Small printing and packing firms load rolls of paper, film and labels onto their machines. The rolls arrive upright on pallets, and the machines take them lying level, on a spindle. Turning them by hand hurts backs and damages edges. A builder of mobile column lifters needs an electric roll handling manipulator: an attachment that picks up an upright roll by its core, turns it level and lets one operator line it up with the spindle.

Each unit is made to order for one customer's rolls and machine. The surfaces that wear against the core must therefore be changeable on site without special tools, and the sideways range must be easy to narrow for a tight aisle. A roll must stay gripped and stay where it is if the operator lets go, the stop button is pressed or the battery fails.

| Need | Target or limit |
|---|---|
| Volume | 60 a year |
| Heaviest roll | 250 kg at 580 mm long; diameter to 1,200 mm |
| Core | board, bore 76 ± 3 mm |
| Turn | 90°, in 30 s at most |
| Core left free for the spindle | 300 mm of a 580 mm core |
| Entry into the core | can be reduced by 110 mm, at reduced load |
| Sideways aim, by hand | 12° each way; locks straight ahead |
| Size, ready to pick up | 950 long, 270 wide, 700 high |
| Mass | 40 kg |
| Lifter's carriage | flat face, four M8 on 30 × 282 mm; 3.2 kN m at most in service |
| Supply | 24 V, 20 A; existing M17 lead with stop circuit and hold-to-run signals |
| Proof load | 1.25 times the rating |
| Surroundings | indoors, IP31, wiped with mild detergent |

The designer's answer:

**What the roll asks for**

The roll hangs first and lies level afterwards, and level is the hard case. A 1,200 mm roll needs its axis more than 600 mm from the tower. I put it at 760, which leaves 160 mm behind the roll. To leave 300 mm of a 580 mm core free, I may enter 280 mm at most; I take about 240. The level roll's centre of mass is then 290 mm beyond its seated end, 50 mm beyond my tip.

With the seat 78.5 mm from the tilt pivot, the moment there is 250 × 9.81 × 0.3685 = 904 N m. At the tower face the arm is 1.103 m, so the roll gives 2.71 kN m, and the unit's own weight adds about 0.15.

**Turning 904 N m inside a narrow arm**

A gear motor on the pivot would have to deliver the whole moment at the nose, where width is scarce and every kilogram loads the tower. I use a linear actuator lying in the arm instead, pushing a lever 130 mm behind the pivot. It gives 8,100 N, and its self-locking screw needs no brake.

When the roll is level, the push passes 124 mm from the pivot: 8,100 × 0.124 = 1,004 N m, a margin of 11 % before friction, and of 8 % once friction of 0.2 in the pivot and rod bushes has taken its 31 N m. When it hangs, the arm is only 17 mm, giving 139 N m, but the roll then asks for 63. That is only a few degrees short of dead centre, so two stop pins seat in bronze pads before the lever can reach it. The turn uses 156 of the 162 mm stroke.

Two 6 mm side plates, 100 mm apart, take the actuator between them. A welded box beam would enclose it and make service hard. At 60 a year, laser-cut 304 plate needs no tooling, and a triangular window leaves two rails that mostly pull and push. The actuator's 16 mm rear pin spans the plates and bends to 4,050 × 46.6 / 402 = 470 MPa, so it is hardened 420. Two cradle plates with 16.7 mm eyes back it up in an overload.

**Aiming by hand**

One long upright swivel shaft would run through the space where I want the electronics. Two short pins do the job, one at each end of a tall mount. About 260 mm apart, they each see some 10 kN sideways. On a 25 × 15.5 mm journal that is 26 MPa, which suits a dry bush. The upper bush's flange carries the weight, and the lower one floats 1 mm so the two never fight.

A spring plunger locks the arm straight ahead. The upper lug's nose lands on a plate at 15° each way, and a longer M6 screw through each side plate narrows that for one customer. Bow handles make the unit 238 mm wide.

**Gripping a 73 mm hole**

An inflatable mandrel needs air, and the brief offers only 24 V. An actuator pushing straight across the bore has no room. So a 35 mm actuator lies along the mandrel and drives a hardened draw bar 55 mm. Two ramps in the bar push two rollers, and with them a toothed jaw, 12.5 mm sideways. With friction taken as 0.2, the jaw gets 2,200 / (0.227 + 0.2) = 5.15 kN. The enclosing circle grows from about 71 to 82 mm, which covers the cores.

The mandrel's spine is a bent channel, 46 wide and 44 deep, with its web uppermost when the roll is level. At the upper jaw slot the moment is 2,452 × 0.2585 = 634 N m on a net 2.7 cm³, or about 235 MPa. That is over the yield of 304, so the spine is 5 mm 420, bent and left unhardened, at about 345 MPa. Two 12 mm cheeks carry it on the pivot. Their moment passes through four pressed-in nuts that act as dowels, so the screws do not carry it by friction.

The serrated plate is hardened. Two dowels take the roll's pull, and four slotted screws only hold the stack together, so a customer changes the teeth with a plain screwdriver. A sliding stop bar sets the entry depth over 130 mm. The moment is what is rated: with the bar fully out, a 580 mm roll may weigh only 185 kg, and it then bends the spine to about 260 MPa.

**Stopping, sensing and wiring**

The tilt actuator's potentiometer lets the controller hold the turn under 6° a second and creep to each end. A tab on the mandrel's top enters a bridge between the side plates as it comes level. The mouth centres the tab, so a screw in it passes the level sensor at 0.6 to 1.4 mm. It passes sideways, so an overrun strikes nothing. A second sensor watches the actuator's tube at the hanging end.

The electronics sit in a milled, gasketed aluminium box between the rear posts. The hold-to-run signals feed the tilt relay coils directly, so letting go stops the tilt even if the controller has failed. The plugs differ, so none fits another's socket. The grip and sensor leads run inside the near plate on up to five ties, and two of them cross the pivot in a free bow of 160 mm.

**Making and assembling**

Sheet parts are laser cut and bent; blocks are milled; pins are turned, hardened and ground. The lug blocks are reamed after welding, because the weld pulls them. The tower bolts go into the mount first, and the frame then keeps them from coming out. The frame goes together around the wired box, and the near plate closes it. The mandrel is built on the bench, pinned to its actuator and brought in from below. The anchor pin and pivot shaft then join it to the frame, followed by the bronze pads, plugs and ties; service goes the other way round.

**Check against the brief**

| Target | Verdict |
|---|---|
| 250 kg at 580 mm, turned 90° | drive: to be tested at full load, with 11 % in hand before friction and about 8 % after it; mount plate: met on calculation, about 128 MPa with the arm swung 15° |
| Held in a board core | to be tested; 5.15 kN at the jaw against 2.45 kN of roll |
| Diameter 1,200 | met, 160 mm to the tower face, 137 with the arm swung 15° |
| Core 73 to 79 | met, about 71 to 82 |
| Turn in 30 s | 156 / 8.5 = 18 s plus slow ends, about 25 s; to be tested |
| Core left free | met, about 340 mm; 332 with the draw bar fully down |
| Entry reduced | travel met, 130 mm; hold on the short entry to be tested |
| Sideways aim | met, 15° each way, with a lock straight ahead |
| Size | met, 844 × 238 × 629 |
| Mass | met, 35 kg |
| Lifter's carriage | met, four M8 holes on 30 × 282 mm; about 2.9 kN m |
| Supply | met, 14 A with both motors at full load, through a panel plug for the M17 lead |
| Stays gripped and stays put without power | missed for the swivel, which is free off centre, and for the grip, which cannot follow a creeping core; the tilt to be tested: its screw locks itself |
| Changing what wears in the core | met for the teeth; missed for the spine, which also bears on the core and needs a workshop |
| Narrowing the swivel | met, by a longer M6 screw on each side |
| IP31, wiping with detergent | to be tested |
| Proof load | to be tested, held only: level it asks 1,130 N m, more than the drive can turn; the mount plate then sees 128 × 1.25 = 160 MPa with the arm swung 15°. The spine sees 260 × 1.25 = 325 MPa with the stop bar fully out, only 6 % below its yield: before release its sheet needs a certificate for at least 345 MPa, or the short entry a lower rating |
| 60 a year | met without dedicated tooling |

The mount plate is 20 mm thick, on M8 × 30 bolts, because 10 mm would yield. The upper bolts pull 2.86 / 0.291 = 9.8 kN, 18.5 mm from the lug. The weld fillet shortens that arm, but I leave it out of the sum. With the arm swung 15°, the upper pin also pulls 10 × sin 15° = 2.6 kN sideways, 72 mm ahead of the tower. On bolts 30 mm apart that adds 6.2 kN to one of them, and its 11.1 kN on half the section, 24 × 20 mm, makes about 128 MPa, or 160 at proof load. A 10 mm plate would save 1.1 kg, but see about 225 MPa straight ahead, around the yield of 304, and 470 with the arm swung.

The grip has no spring, so the controller drives it up again every few seconds while a roll is held. Without power it cannot follow a core that creeps. Disc springs between actuator and draw bar must keep it pressing; their travel has to be worked out from measured core creep, and may need a longer actuator. There is no room for them yet: the actuator must move up in a longer spine, and the sensor bridge back. Smooth steel or plastic cores will hold less than board. The swivel locks only at the centre. It needs a brake that a spring closes and a lever at the handle opens, sized for the steepest floor. The 420 spine resists rust less well than 304, so it is passivated and must be kept wiped dry. Where it bears on the core it needs a liner on slotted screws; the tooth spacer must get thinner to make room, the stop bar must still pass, and the screws must keep away from the upper jaw slot, where the spine has little strength to spare.

**Open points**

The model that follows does not have these yet:

- grip springs and swivel brake: no release without them
- spine liner: release can go ahead if the buyer accepts a workshop change until it comes; that answer isn't in yet

design.py (build123d, millimetres) builds the pieces and their assembly, and ends with product, the parts list, where each made piece names the folder of its shop programs. Its other words: bodies: what moves as one, the first standing still; joins: how the copies of a body hold; joints: a tree, each at 0 in the pose drawn; after: joints that move first; holds_by: the pair that keeps a setting, or hand, or load; stops: copies that meet at the end of a range; loops: pins that close a linkage; couples: gears, screws, belts and cables; cables: drawn only; order: each copy with the way it comes from, and how far; show: about six seconds of the product at work; stands: false if it is held, hung or bolted down; mounted: what a wall, door or bench holds; along: threaded on before the wire is fixed; part_of: the larger machine; in_place: wound, tied or threaded where it sits; carries: the load of its use; yearly: how many are made in a year; spec: the ratings, loads, sizes and flows of such a product; drives: what moves each axis; tools: tool points with their payload. Part 1 of 3:

FILE: design.py
"""Electric roll manipulator for a column lifter: hand swivel, powered tilt and powered core grip.

Places are given on the frame: x forward from the side plates' rear edge, y across, z up from their lower edge.
"""
import math
from typing import NamedTuple

from build123d import *


FRONT, REAR, FAR, NEAR, UP, DOWN = (1, 0, 0), (-1, 0, 0), (0, 1, 0), (0, -1, 0), (0, 0, 1), (0, 0, -1)
SIDES = (-1, 1)  # near, far
LEAD_IN = 0.5
PIN_PLAY = 0.04  # comes off every shaft that runs in an H7 hole
PRESS = 0.04  # interference of every pressed pin and bush

# ---- Side plates
PLATE_T, FRAME_IN = 6, 50
FRAME_OUT = FRAME_IN + PLATE_T
FRAME_L, FRAME_H, KNEE, NOSE_H, NOSE_R = 703, 292, 82, 60, 5
SLOPE = math.degrees(math.atan2(FRAME_H - NOSE_H, FRAME_L - KNEE))
POST_W, LOWER_RAIL, UPPER_RAIL, WINDOW_R, WINDOW_NOSE_R = 81, 58, 60, 8, 30
TIE_FIRST, TIE_PITCH, TIE_COUNT, TIE_INSET = 31.5, 119.3, 5, 28.3  # along and across the slope
TIE_SLOT_L, TIE_SLOT_W, TIE_BRIDGE = 8.5, 5, 8
BLOCK_SCREW_X, BLOCK_SCREW_INSET = (10, 70), 9
BLOCK_SCREWS = [(x, z) for z in (FRAME_H - BLOCK_SCREW_INSET, BLOCK_SCREW_INSET) for x in BLOCK_SCREW_X]
SLEEVES = [(x, z) for x, z in BLOCK_SCREWS if x == BLOCK_SCREW_X[1]]  # dowel sleeves round the front block screws
SLEEVE_BORE, SLEEVE_D, SLEEVE_L, SLEEVE_SEAT, SLEEVE_HOLE = 10.2, 12, 12, 7, 12.1
HANGER_SCREWS = [(6, 249.5), (72, 249.5)]
LIMIT_SCREW = (60, 268)
HANDLE_X, HANDLE_Z, HANDLE_PITCH, HANDLE_D, HANDLE_OUT, HANDLE_R = 588, 46, 106, 18, 63, 16
HANDLE_SCREWS = [(HANDLE_X + s * HANDLE_PITCH / 2, HANDLE_Z) for s in SIDES]

# ---- Mount and swivel
SWIVEL_X, SWIVEL_RANGE = 20, 15
MOUNT_X, MOUNT_Z, MOUNT_T, MOUNT_W, MOUNT_H = -52, 150, 20, 48, 300
EAR_W, EAR_H, EAR_R = 53, 19, 4
TOWER_BOLTS = [(y, z) for z in (141, -141) for y in (-15, 15)]  # tower face: four M8 of class A4-80 on 30 x 282
LUG_X, LUG_SPAN = MOUNT_X + MOUNT_T, 245
LUG_TOP, LUG_BOTTOM = MOUNT_Z + LUG_SPAN / 2, MOUNT_Z - LUG_SPAN / 2
LUG_T, LUG_W, LUG_R, LUG_DEPTH, LUG_ANGLE = 4, 46, 5, 81, 42
LUG_WEB_L, LUG_L, TONGUE_FROM, TONGUE_TO = 33, 70, 10, 29  # the tongues lie beside the lug block
LUG_BLOCK_W, LUG_BLOCK_H, LUG_BLOCK_R, LUG_BLOCK_REAR = 37.8, 30, 3, SWIVEL_X - LUG_X
LUG_BLOCK_STEP = LUG_T + LUG_R  # its tail runs under the lug's web to the mount plate
UPPER_NOSE, LOWER_NOSE = 55, 21
STOP_WING_X, STOP_WING_R = (24, 40), 9  # the upper block's nose widens here to the swivel's stop faces
JOURNAL_D, JOURNAL_L, SPIGOT_D, SPIGOT_L, SPIGOT_R = 25, 15.5, 20, 29.5, 0.6
SWIVEL_BUSH = (25, 28, 16.5, 35, 1.5)  # bore, outside, length, flange, flange thickness
SWIVEL_FLOAT, SWIVEL_EYE_D = 1, 18
TOP_BLOCK_T = FRAME_H - LUG_TOP - SWIVEL_BUSH[4]
BOTTOM_BLOCK_T = LUG_BOTTOM - SWIVEL_BUSH[4] - SWIVEL_FLOAT
LOCK_X, LOCK_D, LOCK_LIFT, PLUNGER_NOSE = 57, 10, 8, 1  # pin and nose
LOCK_BUSH_BORE, LOCK_BUSH_D, LOCK_BUSH_L = 10.2, 18, 12  # DIN 179 drill bush
PLUNGER_D, PLUNGER_PITCH, PLUNGER_NUT_H, PLUNGER_HEX, PLUNGER_HEX_H = 16, 1.5, 8, 19, 9
LOCK_KNOB_D, LOCK_NECK_D, LOCK_NECK_H, LOCK_KNOB_H = 29, 19.5, 14, 8

# ---- Tilt drive
ANCHOR, ANCHOR_D = (66.5, 99), 16
PIVOT, PIVOT_D = (682.5, 20), 20
LEVER = (-130, 3)  # rod pin from the pivot
ROD_EYE = (PIVOT[0] + LEVER[0], PIVOT[1] + LEVER[1])
TILT_CLOSED, TILT_STROKE, TILT_RANGE = math.dist(ANCHOR, ROD_EYE), 162, 90
TILT_RESERVE = 3  # stroke that is left when the mandrel hangs on its stops; as much is left when it is level
TILT_WAY = ((ROD_EYE[0] - ANCHOR[0]) / TILT_CLOSED, 0, (ROD_EYE[1] - ANCHOR[1]) / TILT_CLOSED)
TILT_CAP_L, TILT_MOTOR_D, TILT_SEAM, TILT_MOTOR_END, TILT_TUBE_D, TILT_TUBE_END = 31, 60, 230, 250, 50, 457
TILT_ROD_D, TILT_EYE_W, TILT_NUT_D, TILT_NUT_L, TILT_NUT_AT = 35, 25.6, 42, 28, 262
EYE_BUSH_D, EYE_BUSH_L = 22, 25
TILT_BLADE, TILT_BLADE_FULL, TILT_BLADE_END = 21, 12, 23.5  # the cap's flat eye: half its height at the pin, where it is full, where it ends
SHAFT_L, SHAFT_HEAD_L, ANCHOR_HEAD_D, PIVOT_HEAD_D = 2 * FRAME_OUT, 2, 20, 24
PIVOT_WASHER = (9, 28, 3)  # ISO 7094, on the far side
CRADLE_X, CRADLE_Z, CRADLE_PITCH = 62, (157, 51.5), 13
CRADLE_SCREWS = [(CRADLE_X + s * CRADLE_PITCH / 2, z) for z in CRADLE_Z for s in SIDES]
CRADLE_BAR_W, CRADLE_BAR_T, CRADLE_EYE_D = 30, 12, 16.7
CRADLE_PLATE_W, CRADLE_PLATE_T, CRADLE_IN = 32, 10, 13
CRADLE_PLATE_H = CRADLE_Z[0] - CRADLE_Z[1] - CRADLE_BAR_T
CRADLE_Y = CRADLE_IN + CRADLE_PLATE_T / 2
ANCHOR_COLLAR_D, ANCHOR_COLLAR_L, ANCHOR_KEY_WAY = 28, 12, (0.8, 0, 0.6)  # their screws face up and forward, past the actuator
PIVOT_BUSH = (20, 23, 11.5, 30, 1.5)
PIVOT_COLLAR_D, PIVOT_COLLAR_L = 32, 12.8
ROD_HEAD_D, ROD_HEAD_L, ROD_CLIP = 22, 3, (12, 23, 1.3)  # DIN 6799: groove, outside, thickness
ROD_SPACER_BORE, ROD_SPACER_D, ROD_SPACER_L = 16.2, 26, 10
PIN_TAIL, CLIP_PLAY = 5, 0.7
BRIDGE_SCREWS = [(440, 85), (463, 85)]
BRIDGE_X, BRIDGE_L, BRIDGE_Z, BRIDGE_H, BRIDGE_BACK, BRIDGE_R = 432, 39, 78, 14, 14, 7
BRIDGE_MOUTH, BRIDGE_LEAD = 20.8, 2.5  # the mouth centres the trip tab, and so keeps the level sensor's gap
BRIDGE_LUG_L, BRIDGE_LUG_T, BRIDGE_LUG_H = 18, 8, 14.5
END_SENSOR_D, END_SENSOR_PITCH, END_SENSOR_L = 5, 0.5, 27
LEVEL_SENSOR = (458.5, -4, 68.5)  # its face: the trip screw passes it sideways, so that an overrun strikes nothing
HANG_SENSOR = (439, 0, 67.5)  # its face: the actuator's tube rises to it just before the stop pins seat
PAD_SCREWS = [(601, 14.5), (614, 14.5)]
PAD_L, PAD_H, PAD_UNDER, PAD_T, PAD_LEAD, PAD_SEAT_R = 30, 18, 6.5, 14.3, 1.5, 6
STOP_PIN_Z, STOP_PIN_D, STOP_PIN_L = 5.5, 10, 24

# ---- Mandrel
SPINE_X, SPINE_DEPTH, SPINE_W, SPINE_T, SPINE_R = 744, 44, 46, 5, 7.5
SPINE_IN = SPINE_W / 2 - SPINE_T
SPINE_TOP_HOLE, SPINE_TIP_HOLE = (718.5, 213, 8), (710, -277.5, 4)  # x, z, size
SPINE_TOP, SPINE_TOP_R, SPINE_TIP, SPINE_TIP_R, TIP_ANGLE = 228, 22, -264.5, 10, 37
CHEEK_T, CHEEK_EYE_R, CHEEK_R, CHEEK_KEEL_R = 12, 18, 13, 150
CHEEK_FRONT, CHEEK_REAR, CHEEK_TOP, CHEEK_NECK, CHEEK_BOTTOM, CHEEK_KEEL = 58.5, 13, 59, 25, -55, -31  # from the pivot
WAIST_R, WAIST_DEPTH = 70, 6.5
CHEEK_IN = SPINE_W / 2
CHEEK_OUT = CHEEK_IN + CHEEK_T
CHEEK_SCREW_X, CHEEK_SCREW_Z, CHEEK_BOLT_Z, CHEEK_CBORE_D, CHEEK_CBORE = 719.5, (65.5, -24.5), 20.5, 18, 5
SHEAR_NUT_D, SHEAR_NUT_L, SHEAR_HEAD_D, SHEAR_HEAD_L, SHEAR_PRESS_L, SHEAR_SEAT = 12, 9.2, 18, 3, 4.8, 4.5
CHEEK_BOLT_L = 30
LEAD_CLIP_AT, LEAD_CLIP_Y, LEAD_CLIP_REACH = 30, -27.5, 10  # its screw behind the near cheek's neck, and its eye ahead of the screw
LEAD_CLIP_BORE, LEAD_CLIP_W, LEAD_CLIP_T = 7.4, 9, 1
SPACER_AT, SPACER_W = (645, 5), 20
SEAT_SENSOR_Z, SEAT_SENSOR_D, SEAT_SENSOR_L = -28, 12, 50
TAB_Z, TAB_L, TAB_W, TAB_T, TAB_SCREW_Z = 192, 58.5, 20, 6, (201, 218)
TRIP_Z, TRIP_OUT = 244, 5.5
STOP_T, STOP_W, STOP_R, STOP_TOP, STOP_FOOT_Z, STOP_FOOT_L, STOP_END_R = 4, 30, 5, 171, -58.5, 39, 8
STOP_SLOT_W, STOP_TRAVEL, KNOB_Z = 5.4, 130, (24, -12)  # slot and travel
KNOB_D, KNOB_H, KNOB_HUB_D, KNOB_HUB_H = 30, 20, 12, 10.5

# ---- Grip
GRIP_X, GRIP_TOP, GRIP_CLOSED, GRIP_STROKE = 718.5, 202, 215, 55  # length and stroke
GRIP_EYE_Z = GRIP_TOP - GRIP_CLOSED
GRIP_PIN_D, GRIP_HEAD_D, GRIP_HEAD_L, GRIP_CLIP = 10, 20, 4, (8, 16, 1)  # shank and DIN 6799 clip
GRIP_CENTRE_D = 3  # centre hole in the pin's head
GRIP_MOTOR_D, GRIP_MOTOR_END, GRIP_TUBE_D, GRIP_TUBE_END, GRIP_ROD_D = 35, 97, 28, 195, 20
GRIP_NUT_D, GRIP_NUT_L, GRIP_NUT_AT, FORK_D, FORK_W = 24, 16, 114, 22, 20
GRIP_LEAD_X, GRIP_LEAD_Z = 698.5, 150
STEADY_AT, STEADY_TIP = (710, 97), 13.39
JAW_PIN_X, JAW_PIN_Z, JAW_PIN_D, JAW_TRAVEL, JAW_SLOT_W, JAW_HEAD_D, JAW_HEAD_L = 725.5, (-90, -237), 8, 12.5, 8.3, 11, 1.5
JAW_PIN_TAIL, JAW_CLIP, JAW_EYE_D = 3.5, (6, 12, 0.7), 8.1  # DIN 6799 clip
ROLLER_D, ROLLER_L, ROLLER_BORE, ROLLER_BUSH_L = 15, 28, 10, 10
JAW_SLOT_AHEAD = 5
JAW_SLOT_L = JAW_SLOT_AHEAD + JAW_TRAVEL + 0.5  # the slots also run on behind the pins, for the jaw's travel
STRIP_T, STRIP_W, STRIP_TOP, STRIP_END, STRIP_NOTCH = 3, 20, -60, -260, 4.6
STRIP_X = SPINE_X - SPINE_T - STRIP_T
BAR_T, BAR_W, BAR_END, BAR_EYE_R, BAR_R = 7.7, 35, -251, 8, 4
RAMP_W, RAMP_OVERRUN, RAMP_SET_BACK = ROLLER_D + 0.3, 1.5, 0.1  # the rollers lie toward the front flanks, which press the jaw out
KEEPER_Z, KEEPER_W, KEEPER_H, KEEPER_L, KEEPER_PLAY, KEEPER_SCREW_Y = (-112, -217), 26, 16, 39.5, 0.15, 8.5
KEEPER_LIFT = 0.5  # play behind the bar's laser-cut edge
KEEPER_SINK = 0.2  # the heads lie under the face that meets the core
JAW_X, JAW_T, JAW_W, JAW_R, JAW_DEPTH, JAW_TOP, JAW_END = 689.5, 3, 35, 4, 43.5, -35, -278
JAW_TONGUE_W, JAW_TONGUE_L, JAW_TONGUE_R = 19, 17, 4
JAW_RELIEFS, JAW_RELIEF_L, JAW_RELIEF_ANGLE, JAW_RELIEF_TO = (-57, -96, -248), 16, 25, 8  # slots along the end of each bend
JAW_CORNER = 8  # the flanges' lower corners are cut back behind the spine's slant
TOOTH_SPACER_T, TOOTH_SPACER_W, TOOTH_SPACER_TOP = 5, 19, -38
TOOTH_T, TOOTH_W, TOOTH_TOP, TOOTH_END = 3, 38, -73, -298  # closed, it passes a bore of 71; in one of 79 it has 3 of travel left to bite
TOOTH_PITCH, TOOTH_DEPTH, TOOTH_LAND, TOOTH_COUNT = 7, 3.5, 0.5, 31
TOOTH_X = JAW_X - TOOTH_SPACER_T - TOOTH_T
LIFT = -TOOTH_END  # the lifter is fully down: the frame's lower edge stands this high
KEY_Z, KEY_D, KEY_L, KEY_HOLE_JAW, KEY_HOLE_TEETH = (-119, -240), 8, 12, 8.1, 8.3  # two dowels in the spacer take the roll's pull from the teeth to the jaw
KNOB_SCREW_Z = (-90, -148, -201, -264)  # uneven, so that the teeth go on one way up only
KNOB_SCREW_L, KNOB_SCREW_HEAD_D, KNOB_SCREW_HEAD_L, KNOB_SCREW_SLOT, KNOB_SCREW_SLOT_DEPTH = 16, 12, 2.5, 1.5, 1.2
KNOB_SCREW_RELIEF_D, KNOB_SCREW_RELIEF_L, CLINCH_D = 4.6, 2, 8.75
CORE_X = 708.3  # axis of a 76 core that lies on the spine's corners

# ---- Drive box
HANGER_T, HANGER_TOP, HANGER_HEAD_L, HANGER_HEAD_H, HANGER_R = 6, 258, 78, 17, 4
BOX_X, BOX_Z, BOX_W, BOX_H, BOX_DEPTH = 45, 133, 2 * (FRAME_IN - HANGER_T), 94, 40
BOX_WALL, BOX_FLOOR, BOX_LEDGE_Z, BOX_LEDGE, BOX_R, BOX_IN_R = 7, 4, 10, 10, 3, 6.5
BOX_TOP = BOX_Z + BOX_H / 2
BOX_SCREW_DEPTH, BOX_SCREW_Y = 12, 42  # the hangers' screws, from the box's floor and middle
LID_T, GASKET_T, GASKET_W, GASKET_SEAT = 2, 2, 2.5, 1.6
LID_SCREWS = [(sx * 39.5, sy * 42.5) for sx in SIDES for sy in SIDES]
HOST_PORT, TILT_PORT = (21, 26), (21, 2)  # on the box's top, where a hand reaches them from the front
LEAD_PORTS = {"grip": (25.5, -31), "seat": (12, -31), "level": (12, -17.5), "hang": (25.5, -17.5)}
POWER_THREAD, LEAD_THREAD, POWER_HEX, POWER_HEX_H = (16, 1.5), (8, 0.5), 19, 4
TILT_SOCKET, LEAD_SOCKET = (12, 15, 13, 7), (8, 10, 9, 5.5)  # coupling thread, outside, height, length of the plug's thread
TILT_PLUG_D, TILT_PLUG_H, TILT_PLUG_L, LEAD_PLUG_H = 17, 16, 34, 26
BOARD_W, BOARD_H, BOARD_T, BOARD_R = 72, 78, 1.6, 6
BOARD_SCREWS = [(sx * 31.5, sy * 34.5) for sx in SIDES for sy in SIDES]
SOCKETS = {"supply": (-27, 16), "tilt": (-8, 16), "remote": (-14.5, 34.5), "position": (14, 23), "sensors": (27, 23), "grip": (27, 12)}
TERMINAL_PITCH, TERMINAL_MOUTH, TERMINAL_H, SOCKET_H = 5.08, 5.6, 6, 8
TILT_LEAD_D, GRIP_LEAD_D, SENSOR_LEAD_D = 6.4, 4.4, 2.8
BUNDLE = {"grip": (1.7, -47.7), "seat": (-2.4, -48.5), "level": (-2.4, -45.6), "hang": (0.9, -44)}  # each lead in a tie: inset from its middle, y
TIE_W, TIE_T, TIE_LOOP = 4.6, 0.3, 7.5

# ---- Standard parts
COARSE = {3: 0.5, 4: 0.7, 5: 0.8, 6: 1, 8: 1.25, 10: 1.5}
CLEAR = {3: 3.2, 4: 4.5, 5: 5.5, 6: 6.6, 8: 9, 10: 10.5}
SUNK = 2.24  # ISO 10642 head, in diameters
WASHER_T = 1.6  # ISO 7089 M8
DRILL_POINT = 0.3  # in diameters


class Bore(NamedTuple):
    """A round hole. fit: drilled, reamed or tapped; depth: of its full size; blind: how deep the drill goes in all; sink: across its 90 degree mouth."""
    at: tuple
    along: tuple
    d: float
    depth: float
    fit: str = "drilled"
    sink: float = 0
    blind: float = 0
    pitch: float = 0

    @property
    def core(self):
        return round(self.d - self.pitch + 0.001, 1) if self.fit == "tapped" else self.d


def reamed(at, along, d, depth):
    return Bore(at, along, d, depth, "reamed", d + 2 * LEAD_IN)


def tapped(at, along, d, depth, blind=False, pitch=None):
    pitch = pitch or COARSE[d]
    return Bore(at, along, d, depth, "tapped", blind=depth + math.ceil(2.5 * pitch) if blind else 0, pitch=pitch)


def sunk(at, along, d, depth, deeper=0):
    return Bore(at, along, CLEAR[d], depth, sink=SUNK * d + 2 * deeper)


def drill(bores):
    """Cuts these holes in the part that is being built."""
    foot = (Align.CENTER, Align.CENTER, Align.MIN)
    for b in bores:
        mouth = Plane(origin=b.at, z_dir=b.along)
        with Locations(mouth):
            Cylinder(b.d / 2, b.depth, align=foot, mode=Mode.SUBTRACT)
            if b.sink:
                Cone(b.sink / 2, b.d / 2, (b.sink - b.d) / 2, align=foot, mode=Mode.SUBTRACT)
            if b.blind:
                Cylinder(b.core / 2, b.blind, align=foot, mode=Mode.SUBTRACT)
        if b.blind:
            with Locations(mouth.offset(b.blind)):
                Cone(b.core / 2, 0, DRILL_POINT * b.core, align=foot, mode=Mode.SUBTRACT)


def corners(sketch, *points):
    """The sketch's corners nearest to these points."""
    return [sketch.vertices().sort_by_distance((*p, 0))[0] for p in points]


def half_section(points):
    """A turned piece's half section, (radius, z), ready to revolve about z."""
    with BuildSketch(Plane.XZ) as section:
        Polygon(*points, align=None)
    return section.sketch


def hexagon(across_flats, z=0):
    with BuildSketch(Plane.XY.offset(z)) as section:
        RegularPolygon(across_flats / 2, 6, major_radius=False)
    return section.sketch


def channel(width, depth, t, r, x):
    """Section of a bent channel at x: its web lies on z = 0, its flanges stand up."""
    with BuildSketch(Plane.YZ.offset(x)) as section:
        with Locations((0, depth)):
            RectangleRounded(width, 2 * depth, r + t)
            RectangleRounded(width - 2 * t, 2 * (depth - t), r, mode=Mode.SUBTRACT)
            Rectangle(width, depth, align=(Align.CENTER, Align.MIN), mode=Mode.SUBTRACT)
    return section.sketch


def flats(width, z0, z1):
    """What is cut away to leave two flats this far apart, to be extruded along x."""
    with BuildSketch(Plane.YZ) as beside:
        with Locations(*[(s * width, (z0 + z1) / 2) for s in SIDES]):
            Rectangle(width, z1 - z0)
    return beside.sketch


def on_slope(along, inset):
    """A point of the side plate, measured down its sloping edge from the knee and in from that edge."""
    a = math.radians(SLOPE)
    return KNEE + along * math.cos(a) - inset * math.sin(a), FRAME_H - along * math.sin(a) - inset * math.cos(a)


TIES = [TIE_FIRST + k * TIE_PITCH for k in range(TIE_COUNT)]


# ======== Mount

MOUNT_BORES = [Bore((*p, 0), UP, CLEAR[8], MOUNT_T) for p in TOWER_BOLTS]


def make_mount_plate():
    with BuildPart() as plate:
        with BuildSketch():
            Rectangle(MOUNT_W, MOUNT_H)
            with GridLocations(0, MOUNT_H - EAR_H, 1, 2):
                RectangleRounded(EAR_W, EAR_H, EAR_R)
        extrude(amount=MOUNT_T)
        drill(MOUNT_BORES)
    return plate.part


LUG_FLANGE = [(0, LUG_DEPTH), ((LUG_DEPTH - TONGUE_TO) / math.tan(math.radians(LUG_ANGLE)), TONGUE_TO), (LUG_L, TONGUE_TO), (LUG_L, TONGUE_FROM), (LUG_WEB_L, TONGUE_FROM)]


def make_right_lug():
    """Each lug is two halves, welded along its middle and dressed: as one channel it is too deep for the brake"""
    with BuildPart() as lug:
        extrude(channel(LUG_W, LUG_DEPTH, LUG_T, LUG_R, 0), LUG_L, dir=FRONT)
        with BuildSketch(Plane.XZ):
            Polygon((0, 0), *LUG_FLANGE, (LUG_WEB_L, 0), align=None)
        extrude(amount=LUG_W, dir=FAR, mode=Mode.INTERSECT)
    return lug.part


def mirrored(piece):
    with BuildPart() as other:
        add(piece)
        mirror(about=Plane.XZ, mode=Mode.REPLACE)
    return other.part


def make_left_lug():
    return mirrored(make_right_lug())


LUG_BLOCK_BORES = [reamed((0, 0, 0), DOWN, SPIGOT_D, LUG_BLOCK_H)]
LOCK_BORES = [Bore((LOCK_X - SWIVEL_X, 0, 0), DOWN, CLEAR[8], LUG_BLOCK_H)]
LOCK_SEAT = reamed((LOCK_X - SWIVEL_X, 0, 0), DOWN, LOCK_BUSH_D - PRESS, LOCK_BUSH_L)


def lower_lug_outline():
    with BuildSketch() as outline:
        with Locations((-LUG_BLOCK_REAR, 0)):
            Rectangle(LUG_BLOCK_REAR + LOWER_NOSE, LUG_BLOCK_W, align=(Align.MIN, Align.CENTER))
        fillet(outline.vertices().group_by(Axis.X)[-1], LUG_BLOCK_R)
    return outline.sketch


def upper_lug_outline():
    a, (root, tip) = math.radians(SWIVEL_RANGE), STOP_WING_X
    stop_face = [(x, (FRAME_IN - HANGER_T - x * math.sin(a)) / math.cos(a)) for x in (tip, UPPER_NOSE)]
    half = [(-LUG_BLOCK_REAR, LUG_BLOCK_W / 2), (root, LUG_BLOCK_W / 2), *stop_face]
    both = lambda points: [*[(x, -y) for x, y in points], *reversed(points)]
    with BuildSketch() as outline:
        Polygon(*both(half), align=None)
        fillet(corners(outline, *both(half[1:2])), STOP_WING_R)
        fillet(corners(outline, *both(stop_face)), LUG_BLOCK_R)
    return outline.sketch


def make_lug_block(outline, bores):
    with BuildPart() as block:
        extrude(outline, LUG_BLOCK_H, dir=DOWN)
        with BuildSketch():
            with Locations((-LUG_BLOCK_REAR, 0)):
                Rectangle(LUG_WEB_L, LUG_BLOCK_W, align=(Align.MIN, Align.CENTER))
        extrude(amount=-LUG_BLOCK_STEP, mode=Mode.SUBTRACT)
        drill(bores)
    return block.part


def make_upper_lug_block():
    """Its nose takes the lock pin, and at each end of the swivel lands flat on a hanger, which the side plate backs"""
    return make_lug_block(upper_lug_outline(), [*LUG_BLOCK_BORES, *LOCK_BORES, LOCK_SEAT])


def make_lower_lug_block():
    return make_lug_block(lower_lug_outline(), LUG_BLOCK_BORES)


SWIVEL_PIN_BORE = tapped((0, 0, -SPIGOT_L), UP, 8, 17, blind=True)


def swivel_pin_profile(stock=0):
    spigot, journal = (SPIGOT_D - PIN_PLAY / 2) / 2, (JOURNAL_D - PIN_PLAY) / 2 + stock
    return [(spigot - 1, -SPIGOT_L), (spigot, 1 - SPIGOT_L), (spigot, 0), (journal, 0), (journal, JOURNAL_L - 1), (journal - 1, JOURNAL_L)]


def make_swivel_pin():
    with BuildPart() as pin:
        revolve(half_section([(0, -SPIGOT_L), *swivel_pin_profile(), (0, JOURNAL_L)]), Axis.Z)
        fillet(pin.edges().filter_by(GeomType.CIRCLE).filter_by_position(Axis.Z, 0, 0).sort_by(SortBy.RADIUS)[0], SPIGOT_R)
        drill([SWIVEL_PIN_BORE])
    return pin.part


# ======== Frame

SIDE_FITS = [(PIVOT, PIVOT_D), (ANCHOR, ANCHOR_D), *[(p, SLEEVE_HOLE) for p in SLEEVES]]
SIDE_BORES = [
    *[reamed((*p, PLATE_T), DOWN, d, PLATE_T) for p, d in SIDE_FITS],
    tapped((*LIMIT_SCREW, PLATE_T), DOWN, 6, PLATE_T),
    *[Bore((*p, PLATE_T), DOWN, CLEAR[10], PLATE_T) for p in BLOCK_SCREWS if p not in SLEEVES],
    *[Bore((*p, PLATE_T), DOWN, CLEAR[6], PLATE_T) for p in HANGER_SCREWS],
]
SIDE_LEAD_INS = [Bore((*p, 0), UP, d, PLATE_T, sink=d + 2 * LEAD_IN) for p, d in SIDE_FITS]


def side_plate_blank():
    rail_x, rail_z = on_slope(0, UPPER_RAIL)
    fall = math.tan(math.radians(SLOPE))
    window = [(POST_W, LOWER_RAIL), (rail_x + (rail_z - LOWER_RAIL) / fall, LOWER_RAIL), (POST_W, rail_z - (POST_W - rail_x) * fall)]
    with BuildSketch() as blank:
        Polygon((0, 0), (FRAME_L, 0), (FRAME_L, NOSE_H), (KNEE, FRAME_H), (0, FRAME_H), align=None)
        Polygon(*window, align=None, mode=Mode.SUBTRACT)
        fillet(corners(blank, window[1]), WINDOW_NOSE_R)
        fillet(corners(blank, window[0], window[2]), WINDOW_R)
        fillet(corners(blank, (FRAME_L, 0), (FRAME_L, NOSE_H)), NOSE_R)
        fillet(corners(blank, (0, 0), (0, FRAME_H)), 1.5)
        with Locations(*[on_slope(along, TIE_INSET + s * (TIE_BRIDGE + TIE_SLOT_L) / 2) for along in TIES for s in SIDES]):
            RectangleRounded(TIE_SLOT_W, TIE_SLOT_L, 1, rotation=-SLOPE, mode=Mode.SUBTRACT)
        with Locations(*CRADLE_SCREWS, *BRIDGE_SCREWS, *PAD_SCREWS):
            Circle(CLEAR[6] / 2, mode=Mode.SUBTRACT)
        with Locations(*HANDLE_SCREWS):
            Circle(CLEAR[8] / 2, mode=Mode.SUBTRACT)
    return blank.sketch


def make_side_plate():
    with BuildPart() as plate:
        extrude(side_plate_blank(), PLATE_T, dir=UP)
        drill(SIDE_BORES + SIDE_LEAD_INS)
    return plate.part


def frame_block_outline():
    with BuildSketch() as outline:
        with Locations((-SWIVEL_X, 0)):
            Rectangle(KNEE, 2 * FRAME_IN, align=(Align.MIN, Align.CENTER))
    return outline.sketch


def frame_block_bores(t):
    """The screws' threads, and the sleeves' seats."""
    mouth = lambda x, s: ((x - SWIVEL_X, s * FRAME_IN, BLOCK_SCREW_INSET - t), (0, -s, 0))
    seats = [reamed(*mouth(BLOCK_SCREW_X[1], s), SLEEVE_D - PRESS, SLEEVE_SEAT)._replace(blind=SLEEVE_SEAT) for s in SIDES]
    return [*[tapped(*mouth(x, s), 10, 22, blind=True) for x in BLOCK_SCREW_X for s in SIDES], *seats]


BUSH_SEAT = reamed((0, 0, 0), DOWN, SWIVEL_BUSH[1], SWIVEL_BUSH[2] - SWIVEL_BUSH[4] + 0.3)
PLUNGER_BORE = tapped((LOCK_X - SWIVEL_X, 0, 0), DOWN, PLUNGER_D, TOP_BLOCK_T, pitch=PLUNGER_PITCH)


def make_top_block():
    """Drawn upside down: z = 0 is the face toward the lug."""
    with BuildPart() as block:
        extrude(frame_block_outline(), TOP_BLOCK_T, dir=DOWN)
        drill([Bore((0, 0, 0), DOWN, SWIVEL_EYE_D, TOP_BLOCK_T), BUSH_SEAT, PLUNGER_BORE, *frame_block_bores(TOP_BLOCK_T)])
    return block.part


def make_bottom_block():
    """The hole under the bush drains it"""
    with BuildPart() as block:
        extrude(frame_block_outline(), BOTTOM_BLOCK_T, dir=DOWN)
        drill([Bore((0, 0, 0), DOWN, SWIVEL_EYE_D, BOTTOM_BLOCK_T), BUSH_SEAT, *frame_block_bores(BOTTOM_BLOCK_T)])
    return block.part


CRADLE_BAR_FACE_BORES = [sunk((sx * CRADLE_PITCH / 2, sy * CRADLE_Y, 0), DOWN, 5, CRADLE_BAR_T) for sx in SIDES for sy in SIDES]
CRADLE_BAR_END_BORES = [tapped((sx * CRADLE_PITCH / 2, sy * FRAME_IN, -CRADLE_BAR_T / 2), (0, -sy, 0), 6, 16, blind=True) for sx in SIDES for sy in SIDES]


def make_cradle_bar():
    with BuildPart() as bar:
        with BuildSketch():
            Rectangle(CRADLE_BAR_W, 2 * FRAME_IN)
        extrude(amount=-CRADLE_BAR_T)
        drill(CRADLE_BAR_FACE_BORES + CRADLE_BAR_END_BORES)
    return bar.part


CRADLE_PLATE_Z = sum(CRADLE_Z) / 2
CRADLE_PIN_BORE = Bore((ANCHOR[0] - CRADLE_X, ANCHOR[1] - CRADLE_PLATE_Z, 0), DOWN, CRADLE_EYE_D, CRADLE_PLATE_T, sink=CRADLE_EYE_D + 2 * LEAD_IN)
CRADLE_PLATE_END_BORES = [tapped((sx * CRADLE_PITCH / 2, sy * CRADLE_PLATE_H / 2, -CRADLE_PLATE_T / 2), (0, -sy, 0), 5, 10, blind=True) for sx in SIDES for sy in SIDES]


def make_cradle_plate():
    """Centres the actuator's eye. The side plates alone locate the anchor pin; it meets this plate only as it bends under an overload."""
    with BuildPart() as plate:
        with BuildSketch():
            with Locations((-CRADLE_BAR_W / 2, 0)):
                Rectangle(CRADLE_PLATE_W, CRADLE_PLATE_H, align=(Align.MIN, Align.CENTER))
        extrude(amount=-CRADLE_PLATE_T)
        drill([CRADLE_PIN_BORE, *CRADLE_PLATE_END_BORES])
    return plate.part


def make_headed_pin(d, grip, head_d, head_l, clip=None, tail=0):
    with BuildPart() as pin:
        with BuildSketch():
            Circle((d - PIN_PLAY) / 2)
        extrude(amount=grip + tail)
        with BuildSketch():
            Circle(head_d / 2)
        extrude(amount=-head_l)
        ends = pin.edges().filter_by(GeomType.CIRCLE).sort_by(Axis.Z)
        chamfer([ends[0], ends[-1]], LEAD_IN)
        if clip:
            with BuildSketch(Plane.XY.offset(grip + CLIP_PLAY)):  # DIN 6799 groove
                Circle(d)
                Circle(clip[0] / 2, mode=Mode.SUBTRACT)
            extrude(amount=clip[2] + 0.05, mode=Mode.SUBTRACT)
    return pin.part


ANCHOR_PIN = (ANCHOR_D, SHAFT_L, ANCHOR_HEAD_D, SHAFT_HEAD_L, ROD_CLIP, PIN_TAIL)
PIVOT_SHAFT_BORE = tapped((0, 0, SHAFT_L), DOWN, 8, 16, blind=True)


def make_anchor_pin():
    return make_headed_pin(*ANCHOR_PIN)


def make_pivot_shaft():
    """Ties the side plates' noses together between its head and the washer on its far end."""
    with BuildPart() as shaft:
        add(make_headed_pin(PIVOT_D, SHAFT_L, PIVOT_HEAD_D, SHAFT_HEAD_L))
        drill([PIVOT_SHAFT_BORE])
    return shaft.part


def collar_screw(outside, length):
    return tapped((outside / 2, 0, length / 2), REAR, 6, outside / 2)


def make_ring(bore, outside, length, *bores):
    with BuildPart() as ring:
        with BuildSketch():
            Circle(outside / 2)
            Circle(bore / 2, mode=Mode.SUBTRACT)
        extrude(amount=length)
        chamfer(ring.edges().filter_by(GeomType.CIRCLE), LEAD_IN)
        drill(bores)
    return ring.part


def make_anchor_collar():
    return make_ring(ANCHOR_D, ANCHOR_COLLAR_D, ANCHOR_COLLAR_L, collar_screw(ANCHOR_COLLAR_D, ANCHOR_COLLAR_L))


def make_pivot_collar():
    """Spaces a cheek's bush from its side plate"""
    return make_ring(PIVOT_D, PIVOT_COLLAR_D, PIVOT_COLLAR_L)


def make_rod_spacer():
    return make_ring(ROD_SPACER_BORE, ROD_SPACER_D, ROD_SPACER_L)


BRIDGE_LUG_Y = -(BRIDGE_MOUTH + BRIDGE_LUG_T) / 2
BRIDGE_BORES = [
    tapped((LEVEL_SENSOR[0] - BRIDGE_X, BRIDGE_LUG_Y - BRIDGE_LUG_T / 2, LEVEL_SENSOR[2] - BRIDGE_Z), FAR, END_SENSOR_D, BRIDGE_LUG_T, pitch=END_SENSOR_PITCH),
    tapped((HANG_SENSOR[0] - BRIDGE_X, HANG_SENSOR[1], BRIDGE_H), DOWN, END_SENSOR_D, BRIDGE_H, pitch=END_SENSOR_PITCH),
    *[tapped((x - BRIDGE_X, s * FRAME_IN, z - BRIDGE_Z), (0, -s, 0), 6, 16, blind=True) for x, z in BRIDGE_SCREWS for s in SIDES],
]


def bridge_mouth():
    with BuildSketch() as mouth:
        with Locations((BRIDGE_BACK, 0)):
            RectangleRounded(BRIDGE_L, BRIDGE_MOUTH, BRIDGE_R, align=(Align.MIN, Align.CENTER))
    return mouth.sketch


def bridge_outline():
    with BuildSketch() as outline:
        Rectangle(BRIDGE_L, 2 * FRAME_IN, align=(Align.MIN, Align.CENTER))
        add(bridge_mouth(), mode=Mode.SUBTRACT)
    return outline.sketch


def make_sensor_bridge():
    """Spaces the plates, carries a sensor for each end of the tilt, and takes the trip tab in its mouth when the mandrel is level"""
    with BuildPart() as bridge:
        extrude(bridge_outline(), BRIDGE_H, dir=UP)
        rim = bridge.edges().group_by(Axis.Z)[-1].filter_by_position(Axis.Y, -BRIDGE_MOUTH, BRIDGE_MOUTH)
        chamfer(rim.sort_by(Axis.X)[1:], BRIDGE_LEAD)
        with BuildSketch():
            with Locations((BRIDGE_L, BRIDGE_LUG_Y)):
                Rectangle(BRIDGE_LUG_L, BRIDGE_LUG_T, align=(Align.MAX, Align.CENTER))
        extrude(amount=-BRIDGE_LUG_H)
        drill(BRIDGE_BORES)
    return bridge.part


PAD_AT = ((PAD_SCREWS[0][0] + PAD_SCREWS[1][0]) / 2, PAD_SCREWS[0][1])
PAD_BORES = [tapped((x - PAD_AT[0], 0, PAD_T), DOWN, 6, PAD_T) for x, _ in PAD_SCREWS]


def make_guide_pad():
    """Steadies a cheek while the mandrel hangs; its seat takes the cheek's stop pin and keeps the lever 7 degrees off dead centre"""
    with BuildPart() as pad:
        with BuildSketch():
            with Locations((0, -PAD_UNDER)):
                Rectangle(PAD_L, PAD_H, align=(Align.CENTER, Align.MIN))
            with Locations((0, STOP_PIN_Z + STOP_PIN_D / 2 - PAD_SEAT_R - PAD_AT[1])):
                Circle(PAD_SEAT_R, mode=Mode.SUBTRACT)
        extrude(amount=PAD_T)
        chamfer(pad.edges().group_by(Axis.Z)[-1], PAD_LEAD)
        drill(PAD_BORES)
    return pad.part


# ======== Drive box

HANGER_BOX_SCREWS = [(BOX_X - BOX_SCREW_DEPTH, BOX_Z + s * BOX_SCREW_Y) for s in SIDES]
HANGER_BORES = [
    *[tapped((*p, HANGER_T), DOWN, 6, HANGER_T) for p in HANGER_SCREWS],
    *[sunk((*p, z), along, 4, HANGER_T) for p in HANGER_BOX_SCREWS for z, along in ((HANGER_T, DOWN), (0, UP))],
]


def hanger_outline():
    foot, head = BOX_Z - BOX_H / 2 - HANGER_R, HANGER_TOP - HANGER_HEAD_H
    with BuildSketch() as outline:
        Polygon((0, foot), (BOX_X, foot), (BOX_X, head), (HANGER_HEAD_L, head), (HANGER_HEAD_L, HANGER_TOP), (0, HANGER_TOP), align=None)
        fillet(outline.vertices(), HANGER_R)
    return outline.sketch


def make_hanger():
    """Countersunk on both faces, so that it fits either side"""
    with BuildPart() as hanger:
        extrude(hanger_outline(), HANGER_T, dir=UP)
        drill(HANGER_BORES)
    return hanger.part


BOX_ROOM = (BOX_W - 2 * BOX_WALL, BOX_H - 2 * BOX_WALL)
BOX_REBATE = (BOX_ROOM[0] + 2 * GASKET_W, BOX_ROOM[1] + 2 * GASKET_W, BOX_IN_R + GASKET_W)  # the lid seats on the rim outside it
BOX_WELLS = [(BOX_ROOM[0], BOX_ROOM[1] - 2 * BOX_LEDGE), (BOX_ROOM[0] - 2 * BOX_LEDGE, BOX_ROOM[1])]
BOX_LID_BORES = [tapped((*p, BOX_DEPTH), DOWN, 4, 10, blind=True) for p in LID_SCREWS]
BOX_BOARD_BORES = [tapped((*p, BOX_LEDGE_Z), DOWN, 3, 5.5, blind=True) for p in BOARD_SCREWS]
BOX_SIDE_BORES = [
    *[tapped((-y, BOX_H / 2, BOX_X - x), NEAR, d, BOX_WALL + 2, pitch=pitch)
      for (d, pitch), ports in ((POWER_THREAD, (HOST_PORT, TILT_PORT)), (LEAD_THREAD, LEAD_PORTS.values())) for x, y in ports],
    *[tapped((sx * BOX_W / 2, sy * BOX_SCREW_Y, BOX_SCREW_DEPTH), (-sx, 0, 0), 4, 7.5, blind=True) for sx in SIDES for sy in SIDES],
]


def make_drive_box():
    with BuildPart() as box:
        with BuildSketch():
            RectangleRounded(BOX_W, BOX_H, BOX_R)
        extrude(amount=BOX_DEPTH)
        with BuildSketch(Plane.XY.offset(BOX_LEDGE_Z)):
            RectangleRounded(*BOX_ROOM, BOX_IN_R)
        extrude(amount=BOX_DEPTH, mode=Mode.SUBTRACT)
        with BuildSketch(Plane.XY.offset(BOX_DEPTH)):
            RectangleRounded(*BOX_REBATE)
        extrude(amount=-GASKET_SEAT, mode=Mode.SUBTRACT)
        with BuildSketch(Plane.XY.offset(BOX_FLOOR)):
            for well in BOX_WELLS:
                RectangleRounded(*well, BOX_IN_R)
        extrude(amount=BOX_LEDGE_Z - BOX_FLOOR, mode=Mode.SUBTRACT)
        drill(BOX_LID_BORES + BOX_BOARD_BORES + BOX_SIDE_BORES)
    return box.part


def make_box_lid():
    with BuildPart() as lid:
        with BuildSketch():
            RectangleRounded(BOX_W, BOX_H, BOX_R)
            with Locations(*LID_SCREWS):
                Circle(CLEAR[4] / 2, mode=Mode.SUBTRACT)
        extrude(amount=LID_T)
    return lid.part


def make_box_gasket():
    with BuildPart() as gasket:
        with BuildSketch():
            RectangleRounded(*BOX_REBATE)
            RectangleRounded(*BOX_ROOM, BOX_IN_R, mode=Mode.SUBTRACT)
        extrude(amount=GASKET_T)
    return gasket.part


def make_drive_board():
    with BuildPart() as board:
        with BuildSketch():
            RectangleRounded(BOARD_W, BOARD_H, BOARD_R)
            with Locations(*BOARD_SCREWS):
                Circle(CLEAR[3] / 2, mode=Mode.SUBTRACT)
        extrude(amount=BOARD_T)
    return board.part


# ======== Mandrel

def spine_flange(x, z, side=-1):
    """A place of the frame on the outside of one of the spine's flanges, and the way into it."""
    return (z, side * SPINE_W / 2, SPINE_X - x), (0, -side, 0)


def tip_line(depth):
    """Height of the mandrel's slanted tip at this depth behind the web's face."""
    return SPINE_TIP - depth * math.tan(math.radians(TIP_ANGLE))


SPINE_BORES = [
    reamed(*spine_flange(GRIP_X, GRIP_TOP), GRIP_PIN_D, SPINE_W),
    *[reamed(*spine_flange(CHEEK_SCREW_X, z), SHEAR_NUT_D, SPINE_W) for z in CHEEK_SCREW_Z],
    *[Bore(*spine_flange(x, z, s), d, SPINE_T) for x, z, d in (SPINE_TOP_HOLE, SPINE_TIP_HOLE) for s in SIDES],
    *[tapped(*spine_flange(*p, s), 10, SPINE_T) for p in (STEADY_AT, (CHEEK_SCREW_X, CHEEK_BOLT_Z)) for s in SIDES],
    *[tapped((z, 0, 0), UP, 5, SPINE_T) for z in KNOB_Z + TAB_SCREW_Z],
    *[sunk((z, s * KEEPER_SCREW_Y, 0), UP, 4, SPINE_T + 1, KEEPER_SINK) for z in KEEPER_Z for s in SIDES],
]
SPINE_SLOTS = [(z, SPINE_X - JAW_PIN_X - JAW_SLOT_AHEAD + JAW_SLOT_L / 2) for z in JAW_PIN_Z]


def spine_side():
    """The spine seen from the side: along it, and back from its web."""
    top, tip = (SPINE_TOP, SPINE_DEPTH), (tip_line(SPINE_DEPTH), SPINE_DEPTH)
    with BuildSketch() as side:
        Polygon((SPINE_TIP, 0), (SPINE_TOP, 0), top, tip, align=None)
        fillet(corners(side, top), SPINE_TOP_R)
        fillet(corners(side, tip), SPINE_TIP_R)
    return side.sketch


def make_spine():
    """Bent and machined as delivered, with no heat treatment."""
    with BuildPart() as spine:
        start = tip_line(SPINE_DEPTH)
        extrude(channel(SPINE_W, SPINE_DEPTH, SPINE_T, SPINE_R, start), SPINE_TOP - start, dir=FRONT)
        extrude(Plane.XZ * spine_side(), SPINE_W, both=True, mode=Mode.INTERSECT)
        with BuildSketch(Plane.XZ):
            with Locations(*SPINE_SLOTS):
                SlotCenterToCenter(JAW_SLOT_L, JAW_SLOT_W, rotation=90)
        extrude(amount=SPINE_W, both=True, mode=Mode.SUBTRACT)
        drill(SPINE_BORES)
    return spine.part


def cheek_outline():
    """About the pivot."""
    keel = (CHEEK_KEEL, CHEEK_BOTTOM)
    turn = math.atan2(keel[1] - LEVER[1], keel[0] - LEVER[0]) - math.acos(CHEEK_EYE_R / math.dist(keel, LEVER))
    under = (LEVER[0] + CHEEK_EYE_R * math.cos(turn), LEVER[1] + CHEEK_EYE_R * math.sin(turn))
    over = (LEVER[0], LEVER[1] + CHEEK_EYE_R)
    lobes = [(CHEEK_FRONT, CHEEK_BOTTOM), (CHEEK_FRONT, CHEEK_TOP), (CHEEK_REAR, CHEEK_TOP), (CHEEK_REAR, CHEEK_NECK)]
    with BuildSketch() as outline:
        with BuildLine():
            Polyline(under, keel, *lobes, over)
            ThreePointArc(over, (LEVER[0] - CHEEK_EYE_R, LEVER[1]), under)
        make_face()
        fillet(corners(outline, keel), CHEEK_KEEL_R)
        fillet(corners(outline, *lobes), CHEEK_R)
        with Locations((CHEEK_FRONT - WAIST_DEPTH + WAIST_R, CHEEK_BOLT_Z - PIVOT[1])):
            Circle(WAIST_R, mode=Mode.SUBTRACT)
    return outline.sketch


def cheek_bores(hand):
    """hand: 1 for the near cheek, -1 for the far one, which is its mirror image. Gives the holes, the counterbores and the shear nuts' seats."""
    spot = lambda x, z: (x - PIVOT[0], hand * (z - PIVOT[1]), CHEEK_T)
    holes = [
        reamed(spot(*PIVOT), DOWN, PIVOT_BUSH[1], CHEEK_T),
        reamed(spot(*ROD_EYE), DOWN, ANCHOR_D, CHEEK_T),
        Bore(spot(CHEEK_SCREW_X, CHEEK_BOLT_Z), DOWN, CLEAR[10], CHEEK_T),
        sunk(spot(*SPACER_AT), DOWN, 6, CHEEK_T),
        reamed(spot(PAD_AT[0], STOP_PIN_Z), DOWN, STOP_PIN_D - PRESS, CHEEK_T),
        *[Bore(spot(CHEEK_SCREW_X, z), DOWN, CLEAR[8], CHEEK_T) for z in CHEEK_SCREW_Z],
    ]
    counterbores = [Bore(spot(CHEEK_SCREW_X, z), DOWN, CHEEK_CBORE_D, CHEEK_CBORE) for z in CHEEK_SCREW_Z]
    return holes, counterbores, [reamed((*b.at[:2], 0), UP, SHEAR_NUT_D, SHEAR_SEAT) for b in counterbores]


def make_cheek():
    holes, counterbores, seats = cheek_bores(1)
    with BuildPart() as cheek:
        extrude(cheek_outline(), CHEEK_T, dir=UP)
        drill(holes + counterbores + seats)
    return cheek.part


NECK_SLOPE = math.atan2(CHEEK_NECK - LEVER[1] - CHEEK_EYE_R, CHEEK_REAR - LEVER[0])  # of the cheek's upper edge


def on_neck(along, up):
    """A point over the near cheek's upper edge, from the lead clip's screw."""
    c, s = math.cos(NECK_SLOPE), math.sin(NECK_SLOPE)
    return CHEEK_REAR + (along - LEAD_CLIP_AT) * c - up * s, CHEEK_NECK + (along - LEAD_CLIP_AT) * s + up * c


LEAD_CLIP_THREAD = tapped((*on_neck(0, 0), -LEAD_CLIP_Y - CHEEK_IN), (math.sin(NECK_SLOPE), -math.cos(NECK_SLOPE), 0), 4, 10.5, blind=True)


def make_near_cheek():
    with BuildPart() as cheek:
        add(make_cheek())
        drill([LEAD_CLIP_THREAD])
    return cheek.part


def make_far_cheek():
    return mirrored(make_cheek())


SHEAR_NUT_BORE = tapped((0, 0, SHEAR_NUT_L), DOWN, 8, SHEAR_NUT_L + SHEAR_HEAD_L)


def shear_nut_profile():
    pilot, seat = (SHEAR_NUT_D - PIN_PLAY) / 2, (SHEAR_NUT_D + PRESS) / 2
    return [(pilot - LEAD_IN, SHEAR_NUT_L), (pilot, SHEAR_NUT_L - LEAD_IN), (pilot, SHEAR_PRESS_L), (seat, SHEAR_PRESS_L - LEAD_IN), (seat, 0), (SHEAR_HEAD_D / 2, 0)]


def make_shear_nut():
    """Drawn tight into the spine's flange from inside by an M8 screw. Its end locates the cheek, carries the tilt's moment and gives the cheek screw its thread"""
    with BuildPart() as nut:
        revolve(half_section([(0, SHEAR_NUT_L), *shear_nut_profile(), (SHEAR_HEAD_D / 2, -SHEAR_HEAD_L), (0, -SHEAR_HEAD_L)]), Axis.Z)
        drill([SHEAR_NUT_BORE])
    return nut.part


SPACER_SENSOR_BORE = tapped((0, 0, SPACER_W / 2), DOWN, SEAT_SENSOR_D, SPACER_W, pitch=1)
SPACER_END_BORES = [tapped((0, s * CHEEK_IN, 0), (0, -s, 0), 6, 10, blind=True) for s in SIDES]


def make_cheek_spacer():
    """Ties the levers together and carries the seating sensor"""
    with BuildPart() as spacer:
        with BuildSketch():
            Rectangle(SPACER_W, 2 * CHEEK_IN)
        extrude(amount=SPACER_W / 2, both=True)
        drill([SPACER_SENSOR_BORE, *SPACER_END_BORES])
    return spacer.part


ROD_PIN = (ANCHOR_D, 2 * CHEEK_OUT, ROD_HEAD_D, ROD_HEAD_L, ROD_CLIP, PIN_TAIL)
GRIP_PIN = (GRIP_PIN_D, SPINE_W, GRIP_HEAD_D, GRIP_HEAD_L, GRIP_CLIP, PIN_TAIL)
GRIP_CENTRE_DEPTH = GRIP_CENTRE_D / 2 / math.tan(math.radians(30))


def make_rod_pin():
    return make_headed_pin(*ROD_PIN)


def make_grip_pin():
    with BuildPart() as pin:
        add(make_headed_pin(*GRIP_PIN))
        with Locations((0, 0, -GRIP_HEAD_L)):
            Cone(GRIP_CENTRE_D / 2, 0, GRIP_CENTRE_DEPTH, align=(Align.CENTER, Align.CENTER, Align.MIN), mode=Mode.SUBTRACT)
    return pin.part


TAB_BORES = [tapped((TRIP_Z - TAB_Z, 0, TAB_T), DOWN, 6, TAB_T), *[sunk((z - TAB_Z, 0, TAB_T), DOWN, 5, TAB_T) for z in TAB_SCREW_Z]]


def make_trip_tab():
    with BuildPart() as tab:
        with BuildSketch():
            RectangleRounded(TAB_L, TAB_W, 3, align=(Align.MIN, Align.CENTER))
        extrude(amount=TAB_T)
        drill(TAB_BORES)
    return tab.part


STOP_L = STOP_TOP - STOP_FOOT_Z
STOP_SLOT = (KNOB_Z[1] - STOP_FOOT_Z, KNOB_Z[0] + STOP_TRAVEL - STOP_FOOT_Z)  # the slot's centres above the foot

def make_stop_bar():
    with BuildPart() as bar:
        with BuildSketch(Plane.XZ) as section:
            Polygon((0, 0), (STOP_L, 0), (STOP_L, STOP_T), (STOP_T, STOP_T), (STOP_T, STOP_FOOT_L), (0, STOP_FOOT_L), align=None)
            fillet(corners(section, (STOP_T, STOP_T)), STOP_R)
            fillet(corners(section, (0, 0)), STOP_R + STOP_T)
        extrude(amount=STOP_W / 2, both=True)
        fillet(bar.edges().filter_by(Axis.Z).group_by(Axis.X)[-1] + bar.edges().filter_by(Axis.X).group_by(Axis.Z)[-1], STOP_END_R)
        with BuildSketch():
            with Locations((sum(STOP_SLOT) / 2, 0)):
                SlotCenterToCenter(STOP_SLOT[1] - STOP_SLOT[0], STOP_SLOT_W)
        extrude(amount=STOP_T, mode=Mode.SUBTRACT)
    return bar.part


# ======== Grip

def make_wear_strip():
    """The draw bar's ground edge slides on it, greased, at 3.5 MPa; the keepers' screws pass its notches"""
    with BuildPart() as strip:
        with BuildSketch():
            with Locations((STRIP_END, 0)):
                RectangleRounded(STRIP_TOP - STRIP_END, STRIP_W, 2, align=(Align.MIN, Align.CENTER))
            with Locations(*[(z, s * (KEEPER_SCREW_Y + STRIP_W / 4)) for z in KEEPER_Z for s in SIDES]):
                SlotCenterToCenter(STRIP_W / 2, STRIP_NOTCH, rotation=90, mode=Mode.SUBTRACT)
        extrude(amount=STRIP_T)
    return strip.part


KEEPER_BORES = [tapped((0, s * KEEPER_SCREW_Y, 0), DOWN, 4, 14, blind=True) for s in SIDES]
KEEPER_GROOVE = (BAR_T + 2 * KEEPER_PLAY, BAR_W + KEEPER_LIFT)


def make_keeper():
    """Straddles the draw bar and holds it on the strip"""
    with BuildPart() as keeper:
        with BuildSketch():
            Rectangle(KEEPER_H, KEEPER_W)
        extrude(amount=-KEEPER_L)
        with BuildSketch():
            Rectangle(KEEPER_H, KEEPER_GROOVE[0])
        extrude(amount=-KEEPER_GROOVE[1], mode=Mode.SUBTRACT)
        drill(KEEPER_BORES)
    return keeper.part


RAMP_L, RAMP_ANGLE = math.hypot(JAW_TRAVEL, GRIP_STROKE), math.degrees(math.atan2(JAW_TRAVEL, GRIP_STROKE))
RAMPS = [(JAW_PIN_X - GRIP_X - JAW_TRAVEL / 2 - RAMP_SET_BACK, z - GRIP_EYE_Z + GRIP_STROKE / 2) for z in JAW_PIN_Z]
BAR_EYE_BORE = Bore((0, 0, BAR_T), DOWN, 6.2, BAR_T)


def draw_bar_outline(stock=0):
    front, rear = STRIP_X - GRIP_X + stock, STRIP_X - GRIP_X - BAR_W
    apex, end = BAR_EYE_R * math.sqrt(2), BAR_END - GRIP_EYE_Z
    points = [(rear, apex + rear), (rear, end), (front, end), (front, apex - front)]
    with BuildSketch() as outline:
        Polygon((0, apex), *points, align=None)
        fillet(corners(outline, (0, apex)), BAR_EYE_R)
        fillet(corners(outline, *points), BAR_R)
    return outline.sketch


def make_draw_bar():
    """Its two ramps drive the jaw's rollers rearward as it goes down"""
    with BuildPart() as bar:
        extrude(draw_bar_outline(), BAR_T, dir=UP)
        with BuildSketch():
            with Locations(*RAMPS):
                SlotCenterToCenter(RAMP_L + 2 * RAMP_OVERRUN, RAMP_W, rotation=90 + RAMP_ANGLE)
        extrude(amount=BAR_T, mode=Mode.SUBTRACT)
        drill([BAR_EYE_BORE])
    return bar.part


JAW_PIN = (JAW_PIN_D, SPINE_W, JAW_HEAD_D, JAW_HEAD_L, JAW_CLIP, JAW_PIN_TAIL)


def make_jaw_pin():
    return make_headed_pin(*JAW_PIN)


def make_jaw_roller():
    """Turns on its pin in two dry bushes, and rolls on a ramp of the draw bar"""
    return make_ring(ROLLER_BORE, ROLLER_D, ROLLER_L)


JAW_BORES = [
    *[reamed((z, -JAW_W / 2, JAW_PIN_X - JAW_X), FAR, JAW_EYE_D, JAW_W) for z in JAW_PIN_Z],
    *[reamed((z, 0, 0), UP, KEY_HOLE_JAW, JAW_T) for z in KEY_Z],
    *[Bore((z, 0, 0), UP, CLINCH_D, JAW_T) for z in KNOB_SCREW_Z],
]
JAW_CUT = [(JAW_END, JAW_DEPTH - JAW_CORNER / math.tan(math.radians(TIP_ANGLE))), (JAW_END + JAW_CORNER, JAW_DEPTH)]


def jaw_relief(x):
    """Section of the slots in both bends."""
    bend, reach = JAW_R + JAW_T, JAW_R + 2 * JAW_T
    y = JAW_W / 2 - bend
    with BuildSketch(Plane.YZ.offset(x)) as section:
        Polygon((y, bend), (y + reach, bend - reach * math.tan(math.radians(JAW_RELIEF_ANGLE))), (y + reach, JAW_RELIEF_TO), (y, JAW_RELIEF_TO), align=None)
        mirror(about=Plane.YZ)
    return section.sketch


def make_jaw():
    with BuildPart() as jaw:
        extrude(channel(JAW_W, JAW_DEPTH, JAW_T, JAW_R, JAW_END), JAW_TOP - JAW_END, dir=FRONT)
        with BuildSketch(Plane.XZ):
            Polygon(*JAW_CUT, (JAW_END, JAW_DEPTH), align=None)
        extrude(amount=JAW_W, both=True, mode=Mode.SUBTRACT)
        for z in JAW_RELIEFS:
            extrude(jaw_relief(z), JAW_RELIEF_L / 2, both=True, mode=Mode.SUBTRACT)
        with BuildSketch():
            with Locations((JAW_END, 0)):
                RectangleRounded(2 * JAW_TONGUE_L, JAW_TONGUE_W, JAW_TONGUE_R)
        extrude(amount=JAW_T)
        drill(JAW_BORES)
    return jaw.part


KEY_BORES = [reamed((z, 0, TOOTH_SPACER_T), DOWN, KEY_D - PRESS, TOOTH_SPACER_T) for z in KEY_Z]


def make_tooth_spacer():
    with BuildPart() as spacer:
        with BuildSketch():
            with Locations((JAW_END, 0)):
                RectangleRounded(TOOTH_SPACER_TOP - JAW_END, TOOTH_SPACER_W, 3, align=(Align.MIN, Align.CENTER))
            with Locations(*[(z, 0) for z in KNOB_SCREW_Z]):
                Circle(CLEAR[6] / 2, mode=Mode.SUBTRACT)
        extrude(amount=TOOTH_SPACER_T)
        drill(KEY_BORES)
    return spacer.part


def make_tooth_plate():
    """Both edges are saw-toothed, with the steep flank toward the root, so that they bite harder as the roll pulls."""
    tip, root = TOOTH_W / 2, TOOTH_W / 2 - TOOTH_DEPTH
    edge = [(TOOTH_TOP, root)]
    for k in range(TOOTH_COUNT):
        z = TOOTH_TOP - TOOTH_PITCH * (k + 0.5)
        edge += [(z, root), (z, tip), (z - TOOTH_LAND, tip), (z - TOOTH_PITCH + 2 * TOOTH_LAND, root)]
    edge.append((TOOTH_END, root - 1))
    with BuildPart() as plate:
        with BuildSketch():
            Polygon(*edge, *[(z, -y) for z, y in reversed(edge)], align=None)
            with Locations(*[(z, 0) for z in KNOB_SCREW_Z]):
                Circle(CLEAR[6] / 2, mode=Mode.SUBTRACT)
            with Locations(*[(z, 0) for z in KEY_Z]):
                Circle(KEY_HOLE_TEETH / 2, mode=Mode.SUBTRACT)
        extrude(amount=TOOTH_T)
    return plate.part


def make_knob_screw():
    """M6, with a flat knurled head that clears the core. It only keeps the teeth on their dowels"""
    head, relief = KNOB_SCREW_HEAD_D / 2, KNOB_SCREW_RELIEF_D / 2
    with BuildPart() as screw:
        revolve(half_section([
            (0, KNOB_SCREW_L), (2.3, KNOB_SCREW_L), (3, KNOB_SCREW_L - 0.7), (3, KNOB_SCREW_RELIEF_L), (relief, KNOB_SCREW_RELIEF_L), (relief, 0),
            (head, 0), (head, LEAD_IN - KNOB_SCREW_HEAD_L), (head - LEAD_IN, -KNOB_SCREW_HEAD_L), (0, -KNOB_SCREW_HEAD_L)]), Axis.Z)
        with BuildSketch(Plane.XY.offset(-KNOB_SCREW_HEAD_L)):
            Rectangle(2 * KNOB_SCREW_HEAD_D, KNOB_SCREW_SLOT)
        extrude(amount=KNOB_SCREW_SLOT_DEPTH, mode=Mode.SUBTRACT)
    return screw.part
